**Kick-off: remote-controlled fire water monitor**

Refineries, tank farms and warehouses want a fixed water cannon that one person can aim without standing near the fire. We plan 300 a year.

**Water.** 60 L/s at 1.0 MPa at the inlet, up to 1.2 MPa in service, and a 1.6 MPa pressure test. The jet must reach at least 55 m. It must change from straight jet to a fog of at least 80 degrees within 5 s. Water pressure must be readable at the monitor. The valve is upstream and not ours.

**Mounting.** The customer has a flat-faced DN100 PN16 flange to EN 1092 with a full-face rubber gasket: 220 mm outside, eight M16 bolts on a 180 mm circle.

**Aiming.**
- Pan at least 300 degrees; tilt from 40 degrees below level to 80 above; at least 10 degrees/s on both.
- An automatic sweep of at least 80 degrees.
- It must hold its aim at full flow with the power off.
- Aim and jet shape must also be adjustable by hand.

**Control and power.** By radio, by wired remote, and from the monitor itself. The system is 24 V and must run all its motions for 30 minutes without outside supply. The electrics must meet IP67, and the control and power units must come off without tools.

**Size and mass.** At most 900 mm above the flange face in any position, within 600 mm of the inlet's axis all round, and no more than 30 kg, so that two people can lift it into place.

**Environment.** Outdoors all year, in rain and spray.

**Shop.** We have general machining, welding and assembly. Regular suppliers cover foundry and forge work, sheet metal, profiles, plastics and rubber, gears, heat treatment, grinding, coatings, electronics and standard drives.

**Design reasoning**

## What the water does to the structure

At 1.0 MPa water can leave at about 45 m/s, so the recoil is 60 kg/s × 45 m/s = 2.7 kN. At test pressure a 90 mm swivel seal is pushed apart by 1.6 MPa × 6,360 mm² = 10.2 kN. These two loads size the swivels, which matter more than the pipe: a 100 mm pipe with an 88 mm bore has only 1.6 × 44 / 6 = 12 MPa of hoop stress.

The 88 bore carries 60 L/s at 9.9 m/s. The swivels narrow to 76, where it runs at 13.2 m/s. Using 76 throughout would raise the pipe's velocity head from 49 to 87 kPa.

## Keeping the recoil off the drives

| Choice | Taken | Alternative | Why it loses |
|---|---|---|---|
| Waterway | One loop that returns, so the jet crosses both axes | Elbows stacked sideways, jet 258 mm beside the pan axis | 2.7 kN × 0.258 m = 697 N m twists the pan drive |
| | | Two side arms with 62 mm bores | A second tilt swivel and its seals |
| Swivel bearing | Two rows of loose balls | Plain bushes | About 208 N m of friction, see below |
| | | Bought 6018 bearings | 140 mm outside; the round part of our housing is 131 |
| Holding | Worm gear | Spur gear and brake | The nozzle's weight drives the tilt back, so it needs a brake |
| Jet shape | Sliding sleeve round a fixed cone | Plain tip with a flap | No even fog cone |

The loop leaves the pan axis sideways, climbs at 39 degrees and comes back along the tilt axis. That axis lies 424 mm above the flange face and 162 mm ahead of the pan axis.

The structure still carries the moment. At the pan swivel the greatest lever is √(162² + 254²) = 301 mm, which gives 813 N m. At the flange face it is 454 mm and 1,225 N m, or 4 × 1,225 / (8 × 0.18) = 3.4 kN on the worst bolt. At 1.2 MPa the recoil and all these loads are a fifth higher.

## Swivels that carry 813 N m and still turn

The ball rows are 39 mm apart, so the moment alone loads each with 813 / 0.039 = 20.8 kN. Plain bushes at a friction of 0.1 would need 20.8 kN × 0.1 × (55 + 45 mm) = 208 N m.

Each swivel has 42 and 34 balls of 8 mm. They run between a hardened spigot and hardened races, because aluminium would dent. From the moment, the worst ball carries roughly 5 × 20.8 / 34 = 3.1 kN, or 3.7 kN at 1.2 MPa, against about 4.1 kN allowed. The recoil's side push and the water's thrust come on top and may use up the rest: the side push alone brings it to 3.9 kN. The combined load must be worked out before release, with larger balls or rows wider apart if it passes 4.1 kN, and the tracks must be checked for dents after a test at 1.2 MPa.

The small race takes the water's thrust. It is slit by 10 mm and springs into a groove: its 105 mm rib passes the 102 mm seat when the ring closes by π × 3 = 9.4 mm. The balls enter through the gaps in the races, and plugs then key the races.

Welding pulls the housings out of round. Their race seats and seal bores are therefore turned to size after the loop is welded.

## Torque for each motion

**Pan and tilt.** A 24 V gearmotor gives 2.7 N m at 102 rpm. Through 53:1, with 30% efficiency at starting, that is 43 N m and 11.5 degrees/s. On the tilt, about 10.5 kg of nozzle and water taken at 0.2 m needs 21 N m. Ball friction is estimated at 7 N m, which leaves 15 N m for the seals.

The worm's thrust is 43 / 0.053 = 810 N. It has its own pair of angular contact bearings and slides on the motor shaft, so the gearmotor carries none of this. Its lead angle is 4.1 degrees, which locks it.

**Sleeve.** Water leaves the cone at 45 degrees, and with the sleeve partway back its flare turns the water to 37. That pushes the sleeve with 60 × 42 × (cos 37° − cos 45°) ≈ 230 N, against the bought actuator's 445 N. The rod pulls 85 mm off centre, so the sleeve runs on two PTFE bands 67 mm apart. It would jam only at a friction above 67 / (2 × 85) = 0.39.

**Stops.** A wired remote or a charger may be plugged in, so the pan has end stops. On pan and tilt, a magnet trips a sensor shortly before each stop, and the drive slows. Two more magnets, 100 degrees apart, mark the sweep.

## Nozzle

A straightener calms the water ahead of the cone. The ring gap is 7.4 mm, or 1,420 mm², which passes 60 L/s at 42 m/s. Spacers under the cone set it: 2.5 mm of spacer changes the gap by 1.8 mm.

## Materials and processes at 300 a year

| Pieces | Material | Process |
|---|---|---|
| Base cone, swivel housings, elbows, return bend, boxes | A356 | Sand cast, machined |
| Flange | 6061-T6 | Turned, drilled |
| Spigots | 420 stainless | Turned, induction hardened, ground |
| Races | 440C stainless | Turned, hardened, ground |
| Worms | 420 stainless | Turned, hardened, ground |
| Worm wheels | Phosphor bronze | Turned, hobbed, lapped |
| Nozzle body, sleeve, mouth ring, collar, cone, actuator ring, cross | 6061-T6 | Turned, milled where needed |
| Straightener | 6063-T6 | Extruded, sawn, turned |
| Barrel plates and covers, lids, box bracket, actuator holder | 6061-T6 | Milled |
| Box plate, sensor bracket, guards, straps, rating plate | 5052-H32 | Laser cut, some formed |
| Ball plugs, rod post; stop screws | 303; 420 stainless | Turned; stop screws hardened |
| Gaskets; keypad | CR and EPDM; EPDM | Laser cut; moulded |
| Box links; battery pad | PVC; foam | Turned; laser cut |
| Circuit boards | FR4 | Placed and soldered |

Sand casting suits curved, cored pipe at this volume. One housing pattern serves both swivels, and its worm barrel has draft both ways from the middle. An O-ring and sealing thread lock keep water out of the threads between aluminium and the stainless spigots.

Gearmotors, actuator, worm bearings, balls, gauge, sensors, battery, button, sockets and aerial are bought.

## Wiring that turns with the loop

Both boxes, both gearmotors and the battery ride on the loop. No cable crosses the pan joint, and only the actuator's cable crosses the tilt. The three drives draw 2.8 + 2.8 + 1.7 = 7.3 A, or about 7.5 A with the electronics. The aerial stands outside because the boxes are metal. The boxes hang on hand knobs, and their outside cables unplug.

## Assembly and service

1. Weld flange to cone and the loop between its housings; finish the seats, test, coat, and fit the races.
2. Screw each spigot into its mate and pin it; add wheel and seals.
3. Push each spigot into its housing, feed in the balls, and fit plugs and stop screw.
4. Wind in the worms; add bearings, covers and gearmotors.
5. Build the nozzle and clamp it at its angle with the collar; add the actuator.
6. Hang and wire the boxes, then fit the hand wheels.

Each swivel has a grease nipple. The straightener slides out for cleaning once the nozzle is off.

## Check against the brief

| Target | Verdict |
|---|---|
| 60 L/s at 1.0 MPa | To be tested; losses may call for a wider gap |
| 1.2 MPa service, 1.6 MPa test | To be tested |
| 55 m throw, 80 degree fog | To be tested; the cone is cut for 90 degrees |
| Jet to fog in 5 s | Met at the actuator's rated speed: 25 mm / 6 mm/s = 4.2 s |
| Pressure readable | Met: 0 to 25 bar gauge |
| DN100 PN16 | Met: flat face, 220 mm outside, eight 18 mm holes on a 180 mm circle |
| Pan 300, tilt −40 to +80 degrees | Met: 347, −45 to +90 |
| 10 degrees/s | To be tested under pressure; 11.5 at rated motor speed |
| 80 degree sweep | To be measured: the sensor closes about 6 degrees before each magnet, so magnets 90 apart would leave only 78. They lie 100 apart, which leaves 100 − 2 × 6 = 88 |
| Holds aim unpowered | Worm locks by its angle; to be tested under jet vibration |
| Hand operation | Wheels and knob fitted; effort to be tested |
| Radio, wired remote, keys on board | Aerial, remote socket and keys fitted; to be tested. The hand transmitter and the wired remote aren't in the model yet and must be chosen |
| 30 minutes at 24 V | Met for a new, warm pack: 5 Ah / 7.5 A = 40 minutes. To be tested for a cold or aged one, which must still give 7.5 A × 0.5 h = 3.75 Ah |
| IP67 electrics | To be tested |
| Units off without tools | Met: four hand knobs and four cable plugs |
| 900 mm high, 600 mm radius | Met: 775 and 514 |
| 30 kg | Estimated at 23 to 25 kg; to be weighed |
| Outdoor use | To be tested. The waterway has no drain, so how to empty it above the closed valve before frost must be agreed with the buyer |

The stops rely on the controller slowing the drive; a full-speed hit could damage the stop screw. This stays open: the force of that hit has to be calculated, and a stronger screw or a buffer fitted to take it.

I accept these weak spots:
- Each spigot is drilled with its mate, so the pair must stay together.
- The hand wheel also turns the gearmotor through its gearbox.
- There is no position readout; the operator aims by eye.
- The welded loop needs a large vertical lathe; whether our shop or a supplier has one is still to be settled.

One hazard I don't accept: the drives also spin the two hand wheels and the nozzle's knob, so a remote command can hurt the hand of someone adjusting there. Before release, each of the three needs a guard that cuts all drives before a hand can reach it, proved by test. This need is missed, and the model doesn't have the guards. Their shape and mounts have to be worked out, with a sealed switch for each and its wiring: all four cores of the nozzle's cable are in use.

design.py (build123d, millimetres) builds the pieces and their assembly, and ends with product, the parts list, where each made piece names the folder of its shop programs. Its other words: bodies: what moves as one, the first standing still; joins: how the copies of a body hold; joints: a tree, each at 0 in the pose drawn; stops: copies that meet at the end of a range; couples: gears, screws, belts and cables; order: each copy with the way it comes from, and how far; show: about six seconds of the product at work; stands: false if it is held, hung or bolted down; mounted: what a wall, door or bench holds; carries: the load of its use; yearly: how many are made in a year; spec: the ratings, loads, sizes and flows of such a product; drives: what moves each axis; tools: tool points with their payload; unit: two parts of one bought reducer or screw; harnesses: wires and cables with their ends, holds and runs, cut to length; tolerances: datums, sizes and fits that matter, by piece. Part 1 of 3:

FILE: design.py
"""Electric remote-controlled fire water monitor: DN100 inlet, 60 L/s at 1.0 MPa, 24 V."""
import math

from build123d import *


# Turned outlines are lists of (diameter, z). Azimuths are degrees about a piece's z, from its x.

EDGE = 0.4  # break of the cut edges that a hand meets; small pieces are tumbled instead

# ---------------------------------------------------------------- waterway
PIPE_D = 100
PIPE_BORE = 88
LOOP_R = 84  # the loop's three bends
RISER_RUN = 90  # straight of the level leg
SLANT_RUN = 41  # straight of the slanted leg
SLANT = 39
ELBOW_R = 95
ELEVATION = 42
TILT_LOW, TILT_HIGH = -45, 90
SOCKET_D, SOCKET_L = 94, 3  # pilot of each pipe weld
PILOT_D, PILOT_L = SOCKET_D - 0.2, SOCKET_L - 0.3
BEAD_D, BEAD_L = 105, 4  # the pipe thickens toward a swivel weld
GAUGE_LEAN, GAUGE_SPIN = 7, -112
GAUGE_BOSS_D, GAUGE_BOSS_H, GAUGE_BOSS_TAPER = 21, 68, 9
GAUGE_THREAD, GAUGE_PITCH = 13.16, 1.337  # G1/4, ISO 228

# ---------------------------------------------------------------- base
FLANGE_D, FLANGE_T, BOLT_CIRCLE, BOLT_HOLE, BOLTS = 220, 20, 180, 18, 8  # EN 1092, DN100 PN16
INLET_D, FLANGE_EDGE = 100, 3  # flat face, type A of that standard: on a full-face gasket the bolts cannot dish it
FOOT_D, FOOT_PILOT_D, FOOT_PILOT_L = 115, 110, 4
NECK_D, NECK_BORE, NECK_Z = 98, 84, 110

# ---------------------------------------------------------------- swivel: z = 0 in the worm's plane, +z toward the loop
PAN_Z = 170
TILT_MOTOR_RISE = 6
TOP_Z, MOUTH_Z = 38, -33
BAND_D, WAIST_D = 131, 120
BALL_D, TRACK_D, TRACK_SHIFT = 8, 8.4, 0.18  # the tracks' centres lie across the ball circle: 0.04 of play, thrust at 26 to 50 degrees
BIG_BORE, BIG_CIRCLE, BIG_ROW_Z, BIG_BALLS = 112, 110, -24.5, 42
SMALL_BORE, SMALL_ROW_Z, SMALL_BALLS = 90, 14.5, 34  # this row takes the water's thrust
ROWS = [(BIG_CIRCLE, BIG_ROW_Z), (SMALL_BORE, SMALL_ROW_Z)]
TRACK_FLOAT = 0.4  # the big race's track is so much wider toward the mouth: its balls can only press it onto its shoulder
BIG_SEAT_D, BIG_SEAT_Z, SMALL_SEAT_D, RACE_LEAD = 122, -19.8, 102, 0.5  # the races' seats are turned in the welded loop
BIG_RACE_D = BIG_SEAT_D - 0.04
RACE_RIB_D, RACE_RIB_Z, SMALL_RACE_END, RACE_RIB_ROOM = 105, 17, 20, 0.2  # the small race springs into a groove with this rib
RACE_GAP = 10  # the balls enter through a notch in the big race and the slit of the small one
STEP_Z = 8
DUST_SEAT_D, DUST_SEAT_L = 115, 3.2
DUST_COLLAR_D, DUST_GLAND_W = 114, 2.5  # the spigot's collar backs the dust O-ring as the big race slides over it: 15% squeeze, 74% fill
DUST_COLLAR_Z = MOUTH_Z + DUST_SEAT_L - DUST_GLAND_W
LAND_RAMP_H, LAND_RAMP_L, SEAT_RAMP_H, SEAT_RAMP_L = 0.5, 1.5, 0.4, 1.2  # that ring's lead-ins of 18 degrees, ISO 3601-2
RING_D, RING_Z, TAIL_Z = 130, MOUTH_Z - 0.6, -46  # the ring of cone or elbow, which the spigot screws into
TAIL_THREAD, TAIL_PITCH, TAIL_RELIEF = 110, 1.5, 2.5  # screwed tight first; the holes for dog and stop pins are then drilled in the pair
TAIL_PILOT_D, TAIL_END, TAIL_SEAL_Z, TAIL_GROOVE_D, TAIL_GROOVE_W = 94, -52.5, -49.5, 90, 3.4  # its radial O-ring keeps the thread dry
SPIGOT_BORE, SHOULDER_D, NOSE_D, NOSE_Z = 76, 97, SMALL_BORE - 0.8, 31  # full recoil shifts the nose by under 0.1
LAND_D, LAND_Z, LAND_END = BIG_BORE - 0.4, -18, RING_Z + 0.3
SEAL_Z, SEAL_GROOVE_D, SEAL_GROOVE_W = 25, 84, 4.6
PASS_D, PASS_END = 91.2, SMALL_RACE_END + RACE_RIB_ROOM  # the water O-ring passes the small race untouched
SERVICE_AT = 210  # azimuth of the stop screw
FEED_AT = 270  # the small row's plug lies parallel to the worm, square to the recoil, where the pan's balls run free of load
PLUG_THREAD, PLUG_PITCH, PLUG_RELIEF, PLUG_HEAD_D, PLUG_HEAD_T, SPOT_D = 10, 1, 1.5, 13, 2, 13.5  # both come tight on their heads
PLUG_KEY, PLUG_KEY_L, PLUG_PILOT_L = 5, 3.5, 5
STOP_Z, STOP_SEAT_R, STOP_TIP_R, STOP_HALF = -14, 63.5, 49, 6.3  # STOP_HALF: degrees from screw to pin as they meet
STOP_LIP_D, STOP_LIP_R = 6, 61  # a spot face blunts the lip where the screw's hole runs out through the band's slope
STOP_PIN_D, STOP_PIN_L, STOP_PIN_R = 6, 14, 55
STOP_HOLE_D, STOP_HOLE_L = STOP_PIN_D - 0.02, SHOULDER_D / 2 - STOP_PIN_R + STOP_PIN_L  # the pin is pressed home on the floor
STOP_SPAN = TILT_HIGH - TILT_LOW + 2 * STOP_HALF
SPIGOT_TURNS = [SERVICE_AT - 180, SERVICE_AT - STOP_HALF - (ELEVATION - TILT_LOW)]  # in its housing, at pan and tilt
LOCK_THREAD, LOCK_Z, LOCK_AT = 6, -40, 50  # the screw whose dog pins the tail thread
DOG_D, DOG_L, DOG_HOLE_L = 4, 3, 4
DOG_AT = LOCK_AT + 90 - TILT_MOTOR_RISE - SPIGOT_TURNS[1]
CONE_LOCK_AT = SPIGOT_TURNS[0] + DOG_AT
GUARD_R, GUARD_T, GUARD_W, GUARD_ARC, GUARD_AT = 64, 1.5, 14, 100, 128  # strip over the big row's plug
GUARD_Z = MOUTH_Z + 0.5
GUARD_SCREW_AT, GUARD_SCREW_Z, GUARD_TAP = (-40, 25, 40), -29.5, 5.5
GUARD_SEAT = (72, 179)
FEED_D, FEED_SINK_D, FEED_SEAT_R, FEED_TAP, PLUG_CLEAR = 8.2, 11.6, 59, 9.1, 0.3  # each plug's tip stands in the gap of its race and keys it
FEED_BLEND_R, FEED_BLEND_W = 20, 2  # both tracks are polished off toward their gaps, so that a loaded ball meets no edge; drawn sharp
SHORT_PLUG_L, PULLER_THREAD, LONG_PLUG_THREAD_L = 4.4, 3, 6
SHORT_PLUG_R = (BIG_CIRCLE + BALL_D) / 2 + PLUG_CLEAR + SHORT_PLUG_L
LONG_PLUG_L = FEED_SEAT_R - (SMALL_BORE + BALL_D) / 2 - PLUG_CLEAR
STOP_THREAD_L = STOP_SEAT_R - BIG_BORE / 2
MAGNET_D, MAGNET_L, MAGNET_HOLE_L, MAGNET_AT = 6, 3, 3.5, (31, -69)  # ends of the automatic sweep, 50 degrees each way: the reed closes 6 degrees ahead of each

HOUSING_OUTSIDE = [(BAND_D, MOUTH_Z), (BAND_D, -11), (WAIST_D, -8), (WAIST_D, 20), (128, 22), (128, 30), (113, 32), (113, TOP_Z)]
HOUSING_BORES = [(BIG_SEAT_D + 2 * RACE_LEAD, MOUTH_Z), (BIG_SEAT_D, MOUTH_Z + RACE_LEAD), (BIG_SEAT_D, BIG_SEAT_Z), (BIG_BORE, BIG_SEAT_Z), (BIG_BORE, STEP_Z),
                 (SMALL_SEAT_D + 2 * RACE_LEAD, STEP_Z), (SMALL_SEAT_D, STEP_Z + 2 * RACE_LEAD), (SMALL_SEAT_D, PASS_END), (PASS_D, PASS_END), (SMALL_BORE, PASS_END + 1.8),
                 (SMALL_BORE, TOP_Z - SOCKET_L)]
HOUSING_SOCKET = [(SOCKET_D, TOP_Z - SOCKET_L), (SOCKET_D, TOP_Z - 0.5), (SOCKET_D + 1, TOP_Z)]
RACE_GROOVE = [(SMALL_SEAT_D, RACE_RIB_Z - RACE_RIB_ROOM), (SMALL_SEAT_D + 2 * RACE_RIB_ROOM, RACE_RIB_Z), (RACE_RIB_D + 2 * RACE_RIB_ROOM, RACE_RIB_Z), (RACE_RIB_D + 2 * RACE_RIB_ROOM, PASS_END)]
BIG_RACE_OUTSIDE = [(BIG_RACE_D, MOUTH_Z), (BIG_RACE_D, BIG_SEAT_Z - RACE_LEAD), (BIG_RACE_D - 2 * RACE_LEAD, BIG_SEAT_Z)]
DUST_SEAT = [(DUST_SEAT_D + 2 * SEAT_RAMP_H, MOUTH_Z), (DUST_SEAT_D, MOUTH_Z + SEAT_RAMP_L), (DUST_SEAT_D, MOUTH_Z + DUST_SEAT_L)]
BIG_RACE_BORE = [(BIG_BORE, MOUTH_Z + DUST_SEAT_L), (BIG_BORE, BIG_SEAT_Z)]
SMALL_RACE_OUTSIDE = [(SMALL_SEAT_D, STEP_Z), (SMALL_SEAT_D, RACE_RIB_Z), (RACE_RIB_D, RACE_RIB_Z), (RACE_RIB_D, RACE_RIB_Z + 0.5), (SMALL_SEAT_D, SMALL_RACE_END)]
SMALL_RACE_BORE = [(PASS_D + 1.2, STEP_Z), (PASS_D, STEP_Z + 1), (PASS_D, SMALL_RACE_END)]
SHORT_PLUG_OUTSIDE = [(BALL_D - 0.6, -SHORT_PLUG_L), (BALL_D, 0.3 - SHORT_PLUG_L), (BALL_D, -1.5), (FEED_SINK_D - 1.2, -0.3), (FEED_SINK_D - 1.2, 0)]
PLUG_HEAD = [(PLUG_THREAD, 0), (PLUG_HEAD_D, 0), (PLUG_HEAD_D, PLUG_HEAD_T)]
LONG_PLUG_OUTSIDE = [(BALL_D - 0.6, -LONG_PLUG_L), (BALL_D, 0.3 - LONG_PLUG_L), (BALL_D, -LONG_PLUG_THREAD_L), (PLUG_THREAD - 1.2, -LONG_PLUG_THREAD_L),
                     (PLUG_THREAD, 0.6 - LONG_PLUG_THREAD_L), *PLUG_HEAD]
# the dog tapers, so that it meets the pin along a line
STOP_DOG = [(2 * r * math.tan(math.radians(STOP_HALF)) - STOP_PIN_D / math.cos(math.radians(STOP_HALF)), r - STOP_SEAT_R) for r in (STOP_TIP_R, BIG_BORE / 2)]
STOP_SCREW_OUTSIDE = [*STOP_DOG, (PLUG_THREAD - 1.2, -STOP_THREAD_L), (PLUG_THREAD, 0.6 - STOP_THREAD_L), *PLUG_HEAD]

# ---------------------------------------------------------------- worm drive, 53:1
MODULE, TEETH, PRESSURE_ANGLE, BACKLASH = 2, 53, 14.5, 0.1  # two teeth or three are always in mesh
CENTRES = 67
LEAD = 6.3
WHEEL_D = TEETH * LEAD / math.pi
WORM_D = 2 * CENTRES - WHEEL_D
HELIX = math.degrees(math.atan(LEAD / math.pi / WORM_D))  # 4.1 degrees: it holds by itself
WHEEL_TIP_D, WHEEL_W = round(WHEEL_D + 2 * MODULE, 1), 14
HOLLOW = 0.1  # the hob only feeds across, so the throat is lapped into the flanks: the worm bears along lines, with 350 MPa at 43 N m
HOLLOW_L = 2 * math.sqrt(HOLLOW * WORM_D / math.tan(math.radians(PRESSURE_ANGLE)))
WORM_TIP_D, WORM_ROOT_D = round(WORM_D + 2 * MODULE, 1), round(WORM_D - 2.5 * MODULE, 1)
WORM_HALF, WORM_GROOVE, WORM_SHAFT_D = 18, 1.9, 19
PRESS = 0.09  # of the wheel on the spigot, between the shoulder and the housing's step
KEY_W, KEY_L, KEY_SINK, KEY_RISE = 5, 12, 3, 2.3  # DIN 6885
BEARING_BORE, BEARING_D, BEARING_W, BEARING_RING_D = 15, 28, 7, 19.2  # 7902, a pair face to face
BARREL_HALF, BARREL_W, BARREL_BORE, BARREL_FACE = 57, 53, 34, 93
BEARING_Z = BARREL_HALF - 4
END_PLAY, SHIM_T = 0.05, 0.5
PAD_W, PAD_R, PAD_PITCH = 54, 1.5, 42
BEARING_PLATE_T, MOTOR_PLATE_T, COVER_T = 12, 8, 11
MOTOR_Z = BARREL_HALF + BEARING_PLATE_T + MOTOR_PLATE_T
WORM_END = MOTOR_Z - 10.5
STUB_D, HEX_AF, HEX_L = 12, 10, 9
HAND_WHEEL_D, HAND_WHEEL_T, HUB_D, HUB_L = 63, 12, 22, 15  # for aiming without power
JOURNAL_END = -BEARING_Z - SHIM_T - BEARING_W
STUB_END = -BARREL_HALF - COVER_T - 1
STUB_SEAL_Z, STUB_GROOVE_D, STUB_GROOVE_W = -64.5, 9.5, 2
MOTOR_SEAL_Z, MOTOR_GROOVE_D, JOURNAL_TOP = 63.7, 12.5, BEARING_Z + BEARING_W + 0.5  # this O-ring keeps grease and water from the gearmotor
FACE_HOLES = [(y, z) for y in (-25, 25) for z in (-16, 16)]  # on the barrel: box bracket, or cable clip and sensor bracket
RECESS_Y, RECESS_W, RECESS_H, RECESS_DEEP = 45, 15, 32, 3  # at both ends of the barrel
NIPPLE_Z, DRAIN_D = -26, 3  # grease enters one end of the barrel; old grease and seepage leave the other, by whichever hole lies lowest
PAD_TAP, FACE_TAP, CLIP_TAP = 12, 11, 9  # drilled depths

# the dust O-ring climbs onto the land, and again out of the big ball track
LAND_RAMP, TRACK_RAMP = ([(LAND_D, z - LAND_RAMP_L), (LAND_D - 2 * LAND_RAMP_H, z)] for z in (LAND_Z, BIG_ROW_Z - TRACK_D / 2))
SPIGOT_OUTSIDE = [(TAIL_PILOT_D - 1.15, TAIL_END), (TAIL_PILOT_D - 0.15, TAIL_END + 0.5), (TAIL_PILOT_D - 0.15, TAIL_Z), (TAIL_THREAD - 2, TAIL_Z), (TAIL_THREAD, TAIL_Z + 1),
                  (TAIL_THREAD, LAND_END), (DUST_COLLAR_D, LAND_END), (DUST_COLLAR_D, DUST_COLLAR_Z), (LAND_D, DUST_COLLAR_Z), *LAND_RAMP, (SHOULDER_D, LAND_Z), (SHOULDER_D, -WHEEL_W / 2),
                  (SMALL_BORE + PRESS, -WHEEL_W / 2), (SMALL_BORE + PRESS, WHEEL_W / 2), (NOSE_D, STEP_Z), (NOSE_D, NOSE_Z - 1.5), (NOSE_D - 1.4, NOSE_Z)]
SPIGOT_INSIDE = [(NECK_BORE + 3, TAIL_END), (NECK_BORE, TAIL_END + 1.5), (SPIGOT_BORE, -20), (SPIGOT_BORE, NOSE_Z - 3), (82, NOSE_Z)]
WORM_OUTSIDE = [(STUB_D - 2, STUB_END - HEX_L), (STUB_D - 0.2, STUB_END - HEX_L + 0.9), (STUB_D - 0.2, JOURNAL_END), (BEARING_BORE - 1, JOURNAL_END),
                (BEARING_BORE, JOURNAL_END + 0.5), (BEARING_BORE, -BEARING_Z), (WORM_SHAFT_D, -BEARING_Z), (WORM_SHAFT_D, -WORM_HALF - 3), (WORM_TIP_D, -WORM_HALF + 1),
                (WORM_TIP_D, WORM_HALF - 1), (WORM_SHAFT_D, WORM_HALF + 3), (WORM_SHAFT_D, BEARING_Z), (BEARING_BORE, BEARING_Z), (BEARING_BORE, JOURNAL_TOP),
                (BEARING_BORE - 0.2, JOURNAL_TOP + 0.5), (BEARING_BORE - 0.2, WORM_END - 0.5), (BEARING_BORE - 1.2, WORM_END)]

# ---------------------------------------------------------------- gearmotor, 42 mm planetary
MOTOR_D, MOTOR_PILOT_D, MOTOR_PILOT_L, MOTOR_CIRCLE = 42, 25, 2, 35
SHAFT_D, SHAFT_L, SHAFT_FLAT, SHAFT_FLAT_L = 8, MOTOR_PILOT_L + 20, 3, 12
D_BORE_L, D_PILOT_L, D_PLAY = 12.5, 17, 0.04  # the worm slides on the shaft
MOTOR_STACK = (0, 8, 38, 46, 141, 147)  # flange, ring gear, front shield, magnet tube, end cap
MOTOR_LEAD_R, MOTOR_LEAD_AT, MOTOR_LEAD_LEAN = 18, -45, 45

# ---------------------------------------------------------------- nozzle: z along the jet from the tilt axis, x on top
NOZZLE_THREAD, NOZZLE_PITCH = 110, 2  # the collar is a union nut: the nozzle is held with its actuator below while it is tightened
ELBOW_FLARE_Z, ELBOW_THREAD_Z, ELBOW_END = 107, 112, 125
GASKET_T = 2
BODY_Z = ELBOW_END + 0.8 * GASKET_T
BODY_END, BODY_FLANGE_D, BODY_FLANGE_T = 295, 107, 5
COLLAR_BORE, SLIDE_D = 102, 102.3
BODY_D = COLLAR_BORE - 0.15
STROKE, OVERRUN = 25, 1.5  # the actuator's end switches open before the guide slot ends
COLLAR_Z, COLLAR_END = 106, 138
COLLAR_D, LUG_D, COLLAR_RELIEF = 123, 131, 5
FLUTE_W, FLUTES = 12, [(-4, 92), (116, 183), (235, 332)]  # between the spanner lugs
CARRIER_D, CARRIER_Z, CARRIER_END = 113, COLLAR_END + 0.5, 155  # the ring that carries the actuator
CARRIER_LOCKS, CARRIER_SCREW_Z = (-8, 7, 22), 147
LOCK_GROOVE_D, LOCK_GROOVE_W = 100.6, 5.4
SLEEVE_Z, SLEEVE_D, MOUTH_RING_Z, NOZZLE_END = 206, 145, 324, 342
MOUTH_D, MOUTH_THREAD, MOUTH_PITCH, MOUTH_RELIEF = 165, 142, 1.5, 3
TAPE_ZS, TAPE_W, TAPE_T = (222, 289), 6, 1.5  # the sleeve runs on two PTFE bands and touches no metal
TAPE_GROOVE_D, TAPE_GROOVE_W = SLIDE_D - 2 * TAPE_T - 0.1, TAPE_W + 0.2
BODY_SEAL_Z, BODY_GROOVE_D, BODY_GROOVE_W = 281, 97, 4
GUIDE_Z, GUIDE_AT, GUIDE_SLOT_W, GUIDE_SLOT_R = 268, 90, 5.7, 47.5
CROSS_D, CROSS_Z, CROSS_L, CROSS_ARM, CROSS_FILLET = 90, 210, 22, 6, 20
VANE_D, VANE_L, VANE_WALL, VANE_PITCH = 92, CROSS_Z - BODY_Z, 1.8, 22  # the gasket presses the straightener on the cross, and that on its shoulder
CROSS_FIT, VANE_FIT = CROSS_D - 0.1, VANE_D - 0.2  # both slide out, for cleaning and for the centre nut
NUT_ROOM_D, NUT_ROOM_L = 24, 20
SPACERS, SPACER_T = 2, 2.5  # they set the flow: a gap of 7.4, 1420 mm2, passes 60 L/s
POPPET_Z, POPPET_END, STEM_D, STEM_HOLE = CROSS_Z + CROSS_L + SPACERS * SPACER_T, 322, 24, 12.2

COLLAR_OUTSIDE = [(COLLAR_D - 3, COLLAR_Z), (LUG_D, COLLAR_Z + 2), (LUG_D, COLLAR_END - 2), (COLLAR_D - 3, COLLAR_END)]
COLLAR_INSIDE = [(NOZZLE_THREAD + 2, COLLAR_Z), (NOZZLE_THREAD, COLLAR_Z + 1), (NOZZLE_THREAD, BODY_Z + BODY_FLANGE_T), (COLLAR_BORE + 1, BODY_Z + BODY_FLANGE_T),
                 (COLLAR_BORE, BODY_Z + BODY_FLANGE_T + 0.5), (COLLAR_BORE, COLLAR_END - EDGE), (COLLAR_BORE + 2 * EDGE, COLLAR_END)]
BODY_OUTSIDE = [(BODY_FLANGE_D, BODY_Z), (BODY_FLANGE_D, BODY_Z + BODY_FLANGE_T), (BODY_D, BODY_Z + BODY_FLANGE_T), (BODY_D, BODY_END - 2), (BODY_D - 1.6, BODY_END)]
BODY_INSIDE = [(VANE_D + 1, BODY_Z), (VANE_D, BODY_Z + 0.5), (VANE_D, CROSS_Z + 0.5), (CROSS_D, CROSS_Z + 2.5),
               (CROSS_D, CROSS_Z + CROSS_L), (84, CROSS_Z + CROSS_L), (84, 250), (66, 276), (66, 284), (88, BODY_END)]
SLEEVE_OUTSIDE = [(125, SLEEVE_Z), (128, SLEEVE_Z + 1.5), (128, 242), (SLEEVE_D, 255), (SLEEVE_D, MOUTH_RING_Z), (MOUTH_THREAD, MOUTH_RING_Z), (MOUTH_THREAD, NOZZLE_END - 1), (MOUTH_THREAD - 2, NOZZLE_END)]
SLEEVE_INSIDE = [(120, SLEEVE_Z), (118, SLEEVE_Z + 1), (118, 216), (SLIDE_D + 1.6, 216), (SLIDE_D, 217.5), (SLIDE_D, 321), (134, NOZZLE_END)]  # forward its bore gathers a jet; going back it opens to 75, then 90 degrees of fog
MOUTH_OUTSIDE = [(MOUTH_D - 3, MOUTH_RING_Z), (MOUTH_D, MOUTH_RING_Z + 1.5), (MOUTH_D, NOZZLE_END - 1), (MOUTH_D - 2, NOZZLE_END)]
MOUTH_INSIDE = [(MOUTH_THREAD + 2 * EDGE, MOUTH_RING_Z), (MOUTH_THREAD, MOUTH_RING_Z + EDGE), (MOUTH_THREAD, NOZZLE_END - EDGE), (MOUTH_THREAD + 2 * EDGE, NOZZLE_END)]
POPPET_OUTSIDE = [(STEM_D - 1, POPPET_Z), (STEM_D, POPPET_Z + 0.5), (STEM_D, 273.5), (84, 303.5), (84, 307.5), (83, 308), (28, 308), (28, POPPET_END - 1), (26, POPPET_END)]

# ---------------------------------------------------------------- nozzle actuator: z as the nozzle's, x outward through the rod
ROD_AT, ROD_R, ROD_D, ROD_FLATS = -158, 85, 16, 12
ACTUATOR_Z, GEAR_CASE_Z, TUBE_END, ROD_END, POST_Z = 120, 138, 218, 270, 262
ACTUATOR_MOTOR_D, ACTUATOR_MOTOR_OFF, ACTUATOR_MOTOR_AT, ACTUATOR_LEAD_AT = 38, 30, 52, 45
ACTUATOR_LEAD_Z, ACTUATOR_LEAD_R = 131, 32
TUBE_D, BUSH_D, BUSH_L = 24, 20, 4
ROD_L, ROD_NUT_D, ROD_NUT_L, SCREW_D, SCREW_LEAD = 98, 18, 8, 8, 2
THRUST_D, THRUST_T, THRUST_Z = 14, 3, 134  # the lead screw's collar, between its thrust bearings in the gear case
STUD_D, STUD_L, FORK_W, FORK_END = 12, 20, 12.2, 10  # the lead screw passes through the stud to its hand knob
HAND_KNOB_Z, HAND_KNOB_GRIP = ACTUATOR_Z - STUD_L - 0.5, 10
HOLDER_SEAT_R, HOLDER_W, HOLDER_FOOT, HOLDER_SCREW_Y = LUG_D / 2 + 1, 24, 6, 6
POST_AF, POST_SEAT_R, POST_FLAT, POST_THREAD, POST_PITCH, POST_STUD, POST_RELIEF = 13, 71.5, 16, 10, 1, 12, 2
POST_L, ROD_FLAT_L = ROD_R - ROD_FLATS / 2 - POST_SEAT_R, 24
HOLDER_TAP, POST_TAP = 12.2, 15  # drilled depths

# ---------------------------------------------------------------- boxes: z from the back to the lid, y up
BOX_W, BOX_H, BOX_DEEP, LID_T, BOX_R = 95, 152, 66, 12, 3
BOX_X, BOX_Y, BOX_Z, BOX_GAP = 130, -8.5, 186, 8
BOX_PITCH = BOX_W + BOX_GAP
WALL, FLOOR, LID_WALL, CORNER_BOSS_R, POCKET_R, BOX_DRAFT = 4.5, 4, 3.5, 7.5, 8.5, 1.2
LID_SCREWS = [(x * (BOX_W / 2 - 5), y * (BOX_H / 2 - 5)) for x in (-1, 1) for y in (-1, 1)]
LID_SINK = 3.5
LID_GASKET_T, LID_GASKET_W, REBATE, REBATE_W = 2, 2.4, 1.6, 3
PANEL_W, PANEL_H, PANEL_R, PANEL_SINK, PANEL_T = 80, 132, 5, 0.6, 1
PANEL_RECESS = (PANEL_W + 0.6, PANEL_H + 0.6, PANEL_R + 0.3)
BOSS_X, BOSS_Y, BOSS_Z, BOSS_D, RIB_Z, RIB_W = 20, 48, 13, 8, 11, 13
BOSSES = [(x, y) for x in (-BOSS_X, BOSS_X) for y in (-BOSS_Y, BOSS_Y)]
KNOBS = [(0, BOSS_Y), (BOSS_X, -62)]  # the lower one leaves finger room to bracket and sensor
KNOB_TAP, BOSS_TAP, LID_TAP, KEY_BOSS_TAP = 9.5, 9, 11, 7  # drilled depths
LINKS, LINK_Z, LINK_HOLE, LINK_D, LINK_BORE = (46, -46), 42, 18, 24, 14  # wire ways from box to box
SOCKETS = [(-19, 51), (6, 51), (-19, 24), (19, 24)]  # pan, tilt, nozzle, wired remote: x, z under the control box
SOCKET_THREAD, SOCKET_OUT, SOCKET_IN, PLUG_END = 16, 12, 10, 45
AERIAL_Z, AERIAL_THREAD, AERIAL_PITCH, AERIAL_LEAN = 27, 6.35, 0.706, 11  # SMA, 1/4-36
CHARGE_AT, VENT_AT, SMALL_PORT = (50, 18), (22, 52), 12
BUTTON_AT, BUTTON_HOLE = (-16, 51), 22.2
LAMPS, LAMP_HOLE = [(x, 37) for x in (-25, -15, -5)], 4
ROUND_KEYS, SQUARE_KEYS, ARROWS_AT, ARROW_R = [(-25, 19), (25, 19)], [(-24, -49), (24, -49)], (0, -15), 18
KEYS = [(ARROWS_AT[0] + x, ARROWS_AT[1] + y) for x, y in ((0, ARROW_R), (0, -ARROW_R), (-ARROW_R, 0), (ARROW_R, 0))] + ROUND_KEYS + SQUARE_KEYS
KEY_HOLE, KEY_H, SWITCH_H, KEY_GAP = 8, 1.5, 5, 0.2
WEB_W, WEB_T, KEY_TRAVEL = 2, 0.6, 0.8  # each key hangs on a thin web over a well in the lid, whose floor stops it
BOARD_T, BOARD_W, BOARD_H, BOARD_HOLE = 1.6, 80, 106, 3.2
KEY_BOARD_W, KEY_BOARD_H, KEY_BOARD_Y, KEY_BOARD_Z = 70, 104, -5, 2
KEY_BOSSES = [(-12, 26), (12, 26), (-26, -33), (26, -33)]
BATTERY, BATTERY_PAD_T, PAD_FITTED = (79, 72, 58), 1.5, 1  # it lies between the walls and the straps' legs and lifts out with the straps off
STRAP_Z = FLOOR + BATTERY[2] + PAD_FITTED
STRAP_T, STRAP_W, STRAP_R, STRAP_HALF, STRAP_END = 1.5, 12, 1.5, BATTERY[1] / 2 + 0.4, 53
PLATE_T, PLATE_SCREW_Z, KNOB_HOLE = 6, 12, 7
FOOT_W, FOOT_H, FOOT_T, PILLAR_W, PILLAR_L = 70, 52, 5, 28, 40  # box bracket
PILLAR_H, PILLAR_TAP = BOX_X - PLATE_T - BARREL_FACE, 16
SENSOR_Y, SENSOR_Z, SENSOR_X, SENSOR_L = -22, -41, 65, 38  # sweep sensor, in the pan swivel's frame
SENSOR_AT = round(math.degrees(math.atan2(SENSOR_Y, SENSOR_X)))
TILT_SENSOR_Y, TAB_SCREWS = -SENSOR_Y, FACE_HOLES[2:]  # the tilt's sensor stands mirrored, clear of the cable clip
TAB_W, TAB_L, TAB_R, TAB_AT = 22, 76, 5, (24, -13)  # its bracket
SENSOR_SOCKET_AT, SENSOR_PORT, SENSOR_PORT_OUT = (14, 22), 8, 9  # under the power box
CLIP_REACH, CLIP_RISE, CLIP_LEGS, CABLE_D = 24, 5.8, 1.8, 6  # the clips hold the cable wide of the hand wheels

UP = (Align.CENTER, Align.CENTER, Align.MIN)
DOWN = (Align.CENTER, Align.CENTER, Align.MAX)


def polar(r, azimuth, z=0):
    return Vector(r * math.cos(math.radians(azimuth)), r * math.sin(math.radians(azimuth)), z)


def radial(r, azimuth, z):
    """A place on a round face: its z points outward, its x along the axis."""
    return Plane(polar(r, azimuth, z), x_dir=(0, 0, 1), z_dir=polar(1, azimuth)).location


def half_section(outside, inside=None):
    """What is revolved about z: between two outlines, or from one to the axis."""
    inside = inside or [(0, outside[0][1]), (0, outside[-1][1])]
    with BuildSketch(Plane.XZ) as section:
        Polygon(*[(d / 2, z) for d, z in outside + inside[::-1]], align=None)
    return section.sketch


def groove(d0, d1, z, width):
    return half_section([(d1, z - width / 2), (d1, z + width / 2)], [(d0, z - width / 2), (d0, z + width / 2)])


def pipe_section(plane, outside=PIPE_D, bore=PIPE_BORE):
    with BuildSketch(plane) as section:
        Circle(outside / 2)
        if bore:
            Circle(bore / 2, mode=Mode.SUBTRACT)
    return section.sketch


# ---------------------------------------------------------------- frames
SPAN = 2 * LOOP_R + SLANT_RUN
PAN = Pos(0, 0, PAN_Z)
RISER = PAN * Pos(0, 0, TOP_Z)
RISER_END = Plane((0, -LOOP_R - RISER_RUN, LOOP_R), x_dir=(1, 0, 0), z_dir=(0, -1, 0))
RETURN = RISER * Pos(RISER_END.origin) * Rot(0, SLANT, 0)
TILT_AT = (RETURN * Pos(-SPAN, TOP_Z, 0)).position
TILT = Pos(TILT_AT) * Rot(90, 0, 0) * Rot(0, 0, TILT_MOTOR_RISE - 90)
NOZZLE = Pos(TILT_AT.X, 0, TILT_AT.Z) * Rot(0, ELEVATION - 90, 0)
ELBOW_INLET = Pos(0, TILT_AT.Y, 0) * Rot(90, 0, 0)  # the tilt swivel's frame, as the elbow sees it
ELBOW_LOCK = ELBOW_INLET * radial(RING_D / 2, LOCK_AT + ELEVATION - 90, LOCK_Z)
# at each stop one of these magnets lies under its axis's sensor; all have the same pole outward
PAN_END_SEATS = [PAN * radial(RING_D / 2, SENSOR_AT + 180 + side * STOP_HALF, SENSOR_Z) for side in (-1, 1)]
TILT_END_SEATS = [ELBOW_INLET * radial(RING_D / 2, elevation + TILT_MOTOR_RISE - SENSOR_AT - 180, SENSOR_Z) for elevation in (TILT_LOW, TILT_HIGH)]
GAUGE_SEAT = Pos(-SPAN / 2, -LOOP_R, 0) * Rot(GAUGE_LEAN, 0, 0) * Pos(0, 0, GAUGE_BOSS_H)
ACTUATOR = NOZZLE * Rot(0, 0, ROD_AT) * Pos(ROD_R, 0, 0)
ACTUATOR_MOTOR = Pos(polar(ACTUATOR_MOTOR_OFF, ACTUATOR_MOTOR_AT))
ACTUATOR_LEAD = ACTUATOR * ACTUATOR_MOTOR * radial(ACTUATOR_LEAD_R, ACTUATOR_LEAD_AT, ACTUATOR_LEAD_Z)
POWER = Plane((BOX_X, BOX_Y, BOX_Z), x_dir=(0, 1, 0), z_dir=(1, 0, 0)).location
CONTROL = POWER * Pos(BOX_PITCH, 0, 0)
BARREL = Plane((BARREL_FACE, 0, 0), x_dir=(0, 1, 0), z_dir=(1, 0, 0)).location
FLIP = Rot(180, 0, 0)
SOCKET_SEATS = [Pos(x, -BOX_H / 2, z) * Rot(90, 0, 0) for x, z in SOCKETS]
VENT_SEAT = Pos(VENT_AT[0], -BOX_H / 2, VENT_AT[1]) * Rot(90, 0, 0)
SENSOR_SEAT = Pos(SENSOR_SOCKET_AT[0], -BOX_H / 2, SENSOR_SOCKET_AT[1]) * Rot(90, 0, 0)
NIPPLE_SEAT = Pos(CENTRES, RECESS_Y, NIPPLE_Z) * FLIP
DRAINS = [Pos(CENTRES, -RECESS_Y, -BARREL_W / 2) * FLIP, BARREL * Pos(-RECESS_Y, 0, -RECESS_DEEP)]
HUB_SCREW = radial(HUB_D / 2, 90, HEX_L / 2)
STOP_SEAT, FEED_SEAT = radial(STOP_SEAT_R, SERVICE_AT, STOP_Z), radial(FEED_SEAT_R, FEED_AT, SMALL_ROW_Z)
STOP_LIP = radial(STOP_LIP_R, SERVICE_AT, STOP_Z + PLUG_THREAD / 2)
AERIAL_SEAT = Pos(0, BOX_H / 2, AERIAL_Z) * Rot(-90, 0, 0)
CHARGE_SEAT = Pos(-BOX_W / 2, *CHARGE_AT) * Rot(0, -90, 0)
RING_SOCKET = [(TAIL_PILOT_D, TAIL_END - 0.5), (TAIL_PILOT_D, TAIL_Z - 1.5), (TAIL_PILOT_D + 1.6, TAIL_Z), (TAIL_THREAD, TAIL_Z), (TAIL_THREAD, RING_Z)]
CONE_OUTSIDE = [(FOOT_PILOT_D - 1.2, FLANGE_T - FOOT_PILOT_L + 0.3), (FOOT_PILOT_D - 0.2, FLANGE_T - FOOT_PILOT_L + 0.8), (FOOT_PILOT_D - 0.2, FLANGE_T), (FOOT_D + 4, FLANGE_T),
                (FOOT_D, FLANGE_T + BEAD_L), (NECK_D, NECK_Z), (RING_D, PAN_Z + TAIL_Z), (RING_D, PAN_Z + RING_Z - EDGE), (RING_D - 2 * EDGE, PAN_Z + RING_Z)]
CONE_INSIDE = [(INLET_D, CONE_OUTSIDE[0][1]), (INLET_D, FLANGE_T + BEAD_L), (NECK_BORE, NECK_Z), (NECK_BORE, PAN_Z + RING_SOCKET[0][1])] + [(d, PAN_Z + z) for d, z in RING_SOCKET]
ELBOW_RING = [(PIPE_D - 8, TAIL_Z - 14), (RING_D, TAIL_Z), (RING_D, RING_Z - EDGE), (RING_D - 2 * EDGE, RING_Z)]
ELBOW_NIPPLE = [(PIPE_D, ELBOW_R), (PIPE_D, ELBOW_FLARE_Z), (NOZZLE_THREAD, ELBOW_THREAD_Z), (NOZZLE_THREAD, ELBOW_END - 1.5), (NOZZLE_THREAD - 3, ELBOW_END)]
FLANGE_OUTSIDE = [(FLANGE_D - 2 * FLANGE_EDGE, 0), (FLANGE_D, FLANGE_EDGE), (FLANGE_D, FLANGE_T - 1.5), (FLANGE_D - 3, FLANGE_T)]
FLANGE_INSIDE = [(INLET_D + 2 * EDGE, 0), (INLET_D, EDGE), (INLET_D, FLANGE_T - FOOT_PILOT_L), (FOOT_PILOT_D, FLANGE_T - FOOT_PILOT_L), (FOOT_PILOT_D, FLANGE_T)]
WELD_END = [(PILOT_D, -PILOT_L), (PILOT_D, 0), (BEAD_D, 0), (PIPE_D - 1, BEAD_L)]


# ================================================================ waterway
def make_flange():
    with BuildPart() as flange:
        revolve(half_section(FLANGE_OUTSIDE, FLANGE_INSIDE), Axis.Z)
        with Locations(FLIP, Pos(0, 0, FLANGE_T)), PolarLocations(BOLT_CIRCLE / 2, BOLTS):
            CounterSinkHole(BOLT_HOLE / 2, BOLT_HOLE / 2 + EDGE, counter_sink_angle=90)
    return flange.part


def cone_casting(outside=CONE_OUTSIDE):
    with BuildPart() as casting:
        revolve(half_section(outside), Axis.Z)
        fillet(casting.edges().filter_by_position(Axis.Z, NECK_Z - 0.1, NECK_Z + 0.1), 4)
    return casting.part


def make_base_cone():
    with BuildPart() as cone:
        add(cone_casting())
        revolve(half_section(CONE_INSIDE), Axis.Z, mode=Mode.SUBTRACT)
        revolve(groove(INLET_D, TAIL_THREAD + 0.4, PAN_Z + TAIL_Z + TAIL_RELIEF / 2, TAIL_RELIEF), Axis.Z, mode=Mode.SUBTRACT)
        with Locations(PAN * radial(RING_D / 2, CONE_LOCK_AT, LOCK_Z)):
            Hole(LOCK_THREAD / 2, 12)
        with Locations(*[PAN * radial(RING_D / 2, a, SENSOR_Z) for a in MAGNET_AT], *PAN_END_SEATS):
            Hole(MAGNET_D / 2 + 0.05, MAGNET_HOLE_L)
    return cone.part


def housing_casting(outside=HOUSING_OUTSIDE, stock=0):
    """The banded ring and its worm barrel, which has draft both ways from the middle."""
    with BuildPart() as casting:
        revolve(half_section(outside), Axis.Z)
        fillet([e for e in casting.edges().filter_by(GeomType.CIRCLE) if MOUTH_Z + 1 < e.center().Z < TOP_Z - 1], 2)
        with BuildSketch(Plane.XZ) as barrel:
            with Locations((CENTRES, 0)):
                RectangleRounded(BARREL_W + 2, BARREL_W + 2, 4)
        extrude(barrel.sketch, BARREL_HALF + stock, both=True, taper=1)
    return casting.part


def barrel_recesses():
    with BuildSketch() as recesses:
        with Locations((-RECESS_Y, 0), (RECESS_Y, 0)):
            RectangleRounded(RECESS_W, RECESS_H, 4.5)
    return recesses.sketch


def make_swivel_housing():
    with BuildPart() as housing:
        add(housing_casting())
        split(bisect_by=Plane(BARREL), keep=Keep.BOTTOM)
        revolve(half_section(HOUSING_BORES + HOUSING_SOCKET), Axis.Z, mode=Mode.SUBTRACT)
        revolve(half_section(RACE_GROOVE), Axis.Z, mode=Mode.SUBTRACT)
        for end in (90, -90):
            with Locations(Pos(CENTRES, 0, 0) * Rot(end, 0, 0) * Pos(0, 0, BARREL_HALF)):
                CounterSinkHole(BARREL_BORE / 2, BARREL_BORE / 2 + 0.5, BARREL_HALF, 90)
                with GridLocations(PAD_PITCH, PAD_PITCH, 2, 2):
                    Hole(2.5, PAD_TAP)
        with Locations(BARREL), Locations(*FACE_HOLES):
            Hole(2.5, FACE_TAP)
        with Locations(NIPPLE_SEAT, STOP_SEAT, FEED_SEAT):
            Cylinder(SPOT_D / 2, 6, align=UP, mode=Mode.SUBTRACT)
        with Locations(NIPPLE_SEAT):
            Hole(3, FACE_TAP)
        with Locations(*DRAINS):
            Hole(DRAIN_D / 2, FACE_TAP)
        extrude(BARREL * barrel_recesses(), -RECESS_DEEP, mode=Mode.SUBTRACT)
        with BuildSketch(Plane.XY.offset(MOUTH_Z)):  # seat of the plug guard
            SlotArc(Edge.make_circle(GUARD_R + 4, start_angle=GUARD_SEAT[0], end_angle=GUARD_SEAT[1]), 8)
        extrude(amount=GUARD_W + 1, mode=Mode.SUBTRACT)
        with Locations(radial(GUARD_R, GUARD_AT, BIG_ROW_Z)):  # the balls go in here
            CounterSinkHole(FEED_D / 2, FEED_SINK_D / 2, 10, 90)
        with Locations(FEED_SEAT):
            Hole(PLUG_THREAD / 2, FEED_TAP)
        with Locations(STOP_SEAT):
            Hole(PLUG_THREAD / 2, 10)
        with Locations(STOP_LIP):
            Cylinder(STOP_LIP_D / 2, 6, align=UP, mode=Mode.SUBTRACT)
        with Locations(*[radial(GUARD_R, GUARD_AT + a, GUARD_SCREW_Z) for a in GUARD_SCREW_AT]):
            Hole(1, GUARD_TAP)
    return housing.part


def make_big_race():
    """A closed ring with the big row's outer track and the dust seal's seat; its notch lies on x."""
    with BuildPart() as race:
        revolve(half_section(BIG_RACE_OUTSIDE, DUST_SEAT + BIG_RACE_BORE), Axis.Z)
        with BuildSketch(Plane.XZ):
            with Locations((BIG_CIRCLE / 2 - TRACK_SHIFT, BIG_ROW_Z - TRACK_FLOAT / 2)):
                SlotCenterToCenter(TRACK_FLOAT, TRACK_D, rotation=90)
        revolve(axis=Axis.Z, mode=Mode.SUBTRACT)
        with BuildSketch(Plane.YZ):
            with Locations((0, BIG_ROW_Z - TRACK_D / 2 + RACE_GAP)):
                SlotCenterToCenter(RACE_GAP, RACE_GAP, rotation=90)
        extrude(amount=BIG_SEAT_D, mode=Mode.SUBTRACT)
    return race.part


def make_small_race():
    """A ring that is slit on x. It closes to pass its seat; once its rib is in the groove, the balls and the plug keep it open."""
    with BuildPart() as race:
        revolve(half_section(SMALL_RACE_OUTSIDE, SMALL_RACE_BORE), Axis.Z)
        with Locations((0, 0, SMALL_ROW_Z)):
            Torus(SMALL_BORE / 2 - TRACK_SHIFT, TRACK_D / 2, mode=Mode.SUBTRACT)
        Box(RACE_RIB_D, RACE_GAP, TOP_Z, align=(Align.MIN, Align.CENTER, Align.MIN), mode=Mode.SUBTRACT)
    return race.part


def make_short_ball_plug():
    """It lies in its countersink under the guard; a screw draws it out."""
    with BuildPart() as plug:
        revolve(half_section(SHORT_PLUG_OUTSIDE), Axis.Z)
        Hole(PULLER_THREAD / 2)
    return plug.part


def headed_plug(outside):
    with BuildPart() as plug:
        revolve(half_section(outside), Axis.Z)
        revolve(groove(PLUG_THREAD - 1.4, PLUG_HEAD_D, -PLUG_RELIEF / 2, PLUG_RELIEF), Axis.Z, mode=Mode.SUBTRACT)
        extrude(hex_socket(PLUG_HEAD_T, PLUG_KEY), -PLUG_KEY_L, mode=Mode.SUBTRACT)
        with Locations((0, 0, PLUG_HEAD_T)):
            Hole(PLUG_KEY / 2 - 0.05, PLUG_PILOT_L)
    return plug.part


def make_long_ball_plug():
    return headed_plug(LONG_PLUG_OUTSIDE)


def make_stop_screw():
    return headed_plug(STOP_SCREW_OUTSIDE)

def make_plug_guard():
    with BuildPart() as guard:
        revolve(groove(2 * GUARD_R, 2 * (GUARD_R + GUARD_T), GUARD_Z + GUARD_W / 2, GUARD_W), Axis.Z, GUARD_ARC)
        with Locations(*[radial(GUARD_R, GUARD_ARC / 2 + a, GUARD_SCREW_Z) for a in GUARD_SCREW_AT]):
            Hole(1.3, 3)
    return guard.part


def make_spigot():
    with BuildPart() as spigot:
        revolve(half_section(SPIGOT_OUTSIDE, SPIGOT_INSIDE), Axis.Z)
        revolve(groove(TAIL_THREAD - 2.4, BAND_D, LAND_END - TAIL_RELIEF / 2, TAIL_RELIEF), Axis.Z, mode=Mode.SUBTRACT)
        revolve(groove(TAIL_GROOVE_D, BAND_D, TAIL_SEAL_Z, TAIL_GROOVE_W), Axis.Z, mode=Mode.SUBTRACT)
        revolve(groove(SEAL_GROOVE_D, BAND_D, SEAL_Z, SEAL_GROOVE_W), Axis.Z, mode=Mode.SUBTRACT)
        with BuildSketch(Plane.XZ):  # ball tracks
            with Locations(*[(circle / 2 + TRACK_SHIFT + TRACK_D / 2, z) for circle, z in ROWS]):
                SlotCenterToCenter(TRACK_D, TRACK_D)
        revolve(axis=Axis.Z, mode=Mode.SUBTRACT)
        revolve(half_section([(LAND_D, BIG_ROW_Z)], TRACK_RAMP + [(LAND_D - 2 * LAND_RAMP_H, BIG_ROW_Z)]), Axis.Z, mode=Mode.SUBTRACT)
        with BuildSketch(Plane(radial(SMALL_BORE / 2 - KEY_SINK, 0, 0))):
            SlotOverall(KEY_L, KEY_W)
        extrude(amount=KEY_SINK + 1, mode=Mode.SUBTRACT)
        with Locations(*[radial(SHOULDER_D / 2, a, STOP_Z) for a in (0, STOP_SPAN)]):
            Hole(STOP_HOLE_D / 2, STOP_HOLE_L)
        with Locations(radial(TAIL_THREAD / 2, DOG_AT, LOCK_Z)):
            Hole(DOG_D / 2 + 0.05, DOG_HOLE_L)
    return spigot.part


def weld_end():
    """A pipe's end at a swivel: pilot, shoulder and thickened lip."""
    with BuildPart() as end:
        revolve(half_section(WELD_END, [(PIPE_BORE, -PILOT_L), (PIPE_BORE, 0), (PIPE_BORE + 2, BEAD_L)]), Axis.Z)
    return end.part


def riser_run(outside=PIPE_D, bore=PIPE_BORE):
    with BuildPart() as run:
        revolve(pipe_section(Plane.XY, outside, bore), Axis((0, -LOOP_R, 0), (1, 0, 0)), 90)
        extrude(pipe_section(RISER_END, outside, bore), -RISER_RUN)
    return run.part


def make_riser_elbow():
    with BuildPart() as riser:
        add(riser_run())
        add(weld_end())
        with Locations(RISER_END):
            Hole(SOCKET_D / 2, SOCKET_L)
    return riser.part


def return_run(outside=PIPE_D, bore=PIPE_BORE):
    with BuildPart() as run:
        revolve(pipe_section(Plane((0, 0, 0), (0, 0, -1), (0, -1, 0)), outside, bore), Axis((-LOOP_R, 0, 0), (0, 0, -1)), 90)
        extrude(pipe_section(Plane((-LOOP_R, -LOOP_R, 0), (0, 0, -1), (-1, 0, 0)), outside, bore), SLANT_RUN)
        revolve(pipe_section(Plane((-SPAN, 0, 0), (0, 0, -1), (0, -1, 0)), outside, bore), Axis((LOOP_R - SPAN, 0, 0), (0, 0, 1)), 90)
    return run.part


def return_casting(bore=PIPE_BORE, stock=0):
    """The bend with the gauge's boss."""
    with BuildPart() as casting:
        add(return_run(bore=bore))
        with BuildSketch(Plane(GAUGE_SEAT).offset(stock)):
            Circle(GAUGE_BOSS_D / 2 - stock * math.tan(math.radians(GAUGE_BOSS_TAPER)))
        with BuildSketch(Plane(GAUGE_SEAT).offset(-22)):
            Circle(GAUGE_BOSS_D / 2 + 22 * math.tan(math.radians(GAUGE_BOSS_TAPER)))
        loft()
        fillet(casting.edges(Select.NEW), 3)
    return casting.part


def make_return_bend():
    with BuildPart() as bend:
        add(return_casting())
        extrude(pipe_section(Plane.XZ, PILOT_D), -PILOT_L)
        with Locations(Pos(-SPAN, 0, 0) * Rot(90, 0, 0)):
            add(weld_end())
        with Locations(GAUGE_SEAT):
            Hole(GAUGE_THREAD / 2, 30)
    return bend.part


def elbow_run(d):
    with BuildPart() as run:
        revolve(pipe_section(Plane.XY.offset(ELBOW_R), d, 0), Axis((0, -ELBOW_R, ELBOW_R), (-1, 0, 0)), 90)
    return run.part


def elbow_casting(ring=ELBOW_RING, nipple=ELBOW_NIPPLE):
    with BuildPart() as casting:
        add(elbow_run(PIPE_D))
        revolve(half_section(nipple), Axis.Z)
        revolve(ELBOW_INLET * half_section(ring), Axis.Y)
        fillet(casting.edges().filter_by(GeomType.BSPLINE), 3)
    return casting.part


def make_outlet_elbow():
    with BuildPart() as elbow:
        add(elbow_casting())
        add(elbow_run(PIPE_BORE), mode=Mode.SUBTRACT)
        with Locations((0, 0, ELBOW_END)):
            Hole(PIPE_BORE / 2, ELBOW_END - ELBOW_R)
        revolve(ELBOW_INLET * half_section(RING_SOCKET), Axis.Y, mode=Mode.SUBTRACT)
        revolve(ELBOW_INLET * groove(INLET_D, TAIL_THREAD + 0.4, TAIL_Z + TAIL_RELIEF / 2, TAIL_RELIEF), Axis.Y, mode=Mode.SUBTRACT)
        with Locations(ELBOW_LOCK):
            Hole(LOCK_THREAD / 2, 12)
        with Locations(*TILT_END_SEATS):
            Hole(MAGNET_D / 2 + 0.05, MAGNET_HOLE_L)
    return elbow.part


# ================================================================ worm drive
def wheel_section(z):
    """The involute teeth at height z, turned by the helix and hollowed to the worm."""
    pitch_r, root_r, tip_r = WHEEL_D / 2, WHEEL_D / 2 - 1.25 * MODULE, WHEEL_TIP_D / 2
    base_r = pitch_r * math.cos(math.radians(PRESSURE_ANGLE))
    thickness = LEAD / 2 - BACKLASH - 2 * HOLLOW * max(0, 1 - (2 * z / HOLLOW_L) ** 2)

    def involute(r):
        angle = math.acos(min(base_r / r, 1))
        return math.tan(angle) - angle

    def half_tooth(r):
        return math.degrees(thickness / WHEEL_D + involute(pitch_r) - involute(r))

    edges = []
    for tooth in range(TEETH):
        at = tooth * 360 / TEETH + math.degrees(z * math.tan(math.radians(HELIX)) / pitch_r)
        rise, fall = ([polar(r, at + side * half_tooth(r), z) for r in (root_r, pitch_r, tip_r)] for side in (-1, 1))
        edges += [Edge.make_three_point_arc(*rise), Edge.make_line(rise[2], fall[2]), Edge.make_three_point_arc(*fall[::-1]),
                  Edge.make_line(fall[0], polar(root_r, at + 360 / TEETH - half_tooth(root_r), z))]
    return Face(Wire(edges))


def make_worm_wheel():
    sections = [wheel_section(z / 2) for z in (-WHEEL_W, -HOLLOW_L, 0, HOLLOW_L, WHEEL_W)]
    with BuildPart() as wheel:
        for band in (sections[:2], sections[1:4], sections[3:]):
            loft(band)
        Hole(SMALL_BORE / 2)
        chamfer([e for e in wheel.edges().filter_by(GeomType.CIRCLE) if e.is_closed], 0.6)
        Box(SMALL_BORE / 2 + KEY_RISE, KEY_W, WHEEL_W, align=(Align.MIN, Align.CENTER, Align.CENTER), mode=Mode.SUBTRACT)
    return wheel.part


def shaft_section(play=0):
    with BuildSketch() as section:
        Circle(SHAFT_D / 2 - play)
        split(bisect_by=Plane.YZ.offset(SHAFT_FLAT - play), keep=Keep.BOTTOM)
    return section.sketch


def make_worm():
    root, out = WORM_ROOT_D / 2, WORM_TIP_D / 2 + 0.5
    wide = WORM_GROOVE / 2 + (out - root) * math.tan(math.radians(PRESSURE_ANGLE))
    with BuildPart() as turn:
        with BuildLine() as helix:
            Helix(LEAD, LEAD, root)
        with BuildSketch(Plane.XZ):
            Polygon((root, -WORM_GROOVE / 2), (out, -wide), (out, wide), (root, WORM_GROOVE / 2), align=None)
        sweep(path=helix.line, is_frenet=True)
    with BuildPart() as worm:
        revolve(Rot(0, 0, 90) * half_section(WORM_OUTSIDE), Axis.Z)
        revolve(groove(STUB_GROOVE_D, BEARING_BORE, STUB_SEAL_Z, STUB_GROOVE_W), Axis.Z, mode=Mode.SUBTRACT)
        revolve(groove(MOTOR_GROOVE_D, BEARING_D, MOTOR_SEAL_Z, STUB_GROOVE_W), Axis.Z, mode=Mode.SUBTRACT)
        for k in range(-4, 4):
            add(Pos(0, 0, k * LEAD) * turn.part, mode=Mode.SUBTRACT)
        with BuildSketch(Plane.XY.offset(STUB_END)):
            Circle(STUB_D)
            RegularPolygon(HEX_AF / 2, 6, major_radius=False, mode=Mode.SUBTRACT)
        extrude(amount=-HEX_L, mode=Mode.SUBTRACT)
        extrude(Pos(0, 0, WORM_END) * shaft_section(-D_PLAY), -D_BORE_L, mode=Mode.SUBTRACT)
        with Locations((0, 0, WORM_END)):
            Hole(SHAFT_FLAT - 0.05, D_PILOT_L)
    return worm.part


def pad_outline():
    with BuildSketch() as outline:
        RectangleRounded(PAD_W, PAD_W, PAD_R)
        with GridLocations(PAD_PITCH, PAD_PITCH, 2, 2):
            Circle(2.75, mode=Mode.SUBTRACT)
    return outline.sketch


def bearing_carrier(thickness, seat):
    """A square plate on the barrel's end, with its pilot, bearing seat and screw holes."""
    with BuildPart() as plate:
        extrude(pad_outline(), thickness)
        Cylinder(BARREL_BORE / 2 - 0.02, BARREL_HALF - BEARING_Z, align=DOWN)
        with Locations((0, 0, BEARING_Z - BARREL_HALF)):
            Cylinder(BEARING_D / 2, seat, align=UP, mode=Mode.SUBTRACT)
            Cylinder(BEARING_D / 2 - 2.5, seat + 1, align=UP, mode=Mode.SUBTRACT)
        chamfer(plate.edges().group_by(Axis.Z)[0], 0.4)
    return plate.part


def make_bearing_plate():
    with BuildPart() as plate:
        add(bearing_carrier(BEARING_PLATE_T, BEARING_W))
        with Locations((0, 0, BEARING_PLATE_T)):
            Cylinder(MOTOR_PILOT_D / 2 - 0.02, MOTOR_PILOT_L, align=UP)
        chamfer(plate.edges().group_by(Axis.Z)[-1], 0.4)
        with Locations(Pos(0, 0, BEARING_Z - BARREL_HALF + BEARING_W + 1) * FLIP):
            CounterSinkHole(BEARING_BORE / 2, BEARING_BORE / 2 + 0.6, counter_sink_angle=90)
    return plate.part


def make_worm_cover():
    with BuildPart() as cover:
        add(bearing_carrier(COVER_T, BEARING_W + SHIM_T + END_PLAY))
        chamfer(cover.faces().sort_by(Axis.Z)[-1].outer_wire().edges(), EDGE)
        with Locations((0, 0, COVER_T)):
            CounterSinkHole(STUB_D / 2, STUB_D / 2 + 0.4, counter_sink_angle=90)
        with Locations((0, PAD_PITCH / 2, COVER_T)):  # for a cable clip
            Hole(2.5, CLIP_TAP)
    return cover.part


def make_motor_plate():
    with BuildPart() as plate:
        extrude(pad_outline(), MOTOR_PLATE_T)
        chamfer(plate.faces().sort_by(Axis.Z)[-1].outer_wire().edges(), EDGE)
        with Locations((0, 0, MOTOR_PLATE_T)):
            CounterSinkHole(MOTOR_PILOT_D / 2, MOTOR_PILOT_D / 2 + 0.4, counter_sink_angle=90)
        with Locations(FLIP), PolarLocations(MOTOR_CIRCLE / 2, 4):
            CounterBoreHole(2.25, 4, MOTOR_PLATE_T - 3)
    return plate.part


def tab_outline():
    with BuildSketch() as outline:
        with Locations(TAB_AT):
            RectangleRounded(TAB_W, TAB_L, TAB_R)
        with Locations(*TAB_SCREWS):
            Circle(2.75, mode=Mode.SUBTRACT)
    return outline.sketch


def make_sensor_bracket():
    with BuildPart() as bracket:
        extrude(tab_outline(), FOOT_T)
        with Locations((TILT_SENSOR_Y, SENSOR_Z)):
            Hole(4)
    return bracket.part


# ================================================================ nozzle
def make_nozzle_collar():
    with BuildPart() as collar:
        revolve(half_section(COLLAR_OUTSIDE, COLLAR_INSIDE), Axis.Z)
        revolve(groove(BODY_FLANGE_D, NOZZLE_THREAD + 0.4, BODY_Z + BODY_FLANGE_T - COLLAR_RELIEF / 2, COLLAR_RELIEF), Axis.Z, mode=Mode.SUBTRACT)
        with BuildSketch(Plane.XY.offset(COLLAR_Z)):
            for start, end in FLUTES:
                SlotArc(Edge.make_circle((COLLAR_D + FLUTE_W) / 2, start_angle=start, end_angle=end), FLUTE_W)
        extrude(amount=COLLAR_END - COLLAR_Z, mode=Mode.SUBTRACT)
    return collar.part


def carrier_outline():
    with BuildSketch(Plane.XY.offset(CARRIER_Z)) as outline:
        Circle(CARRIER_D / 2)
        Rectangle(HOLDER_SEAT_R, HOLDER_W, rotation=ROD_AT, align=(Align.MIN, Align.CENTER))  # seat of the holder
        fillet(outline.vertices().sort_by_distance(polar(CARRIER_D / 2, ROD_AT))[:2], 9)
    return outline.sketch
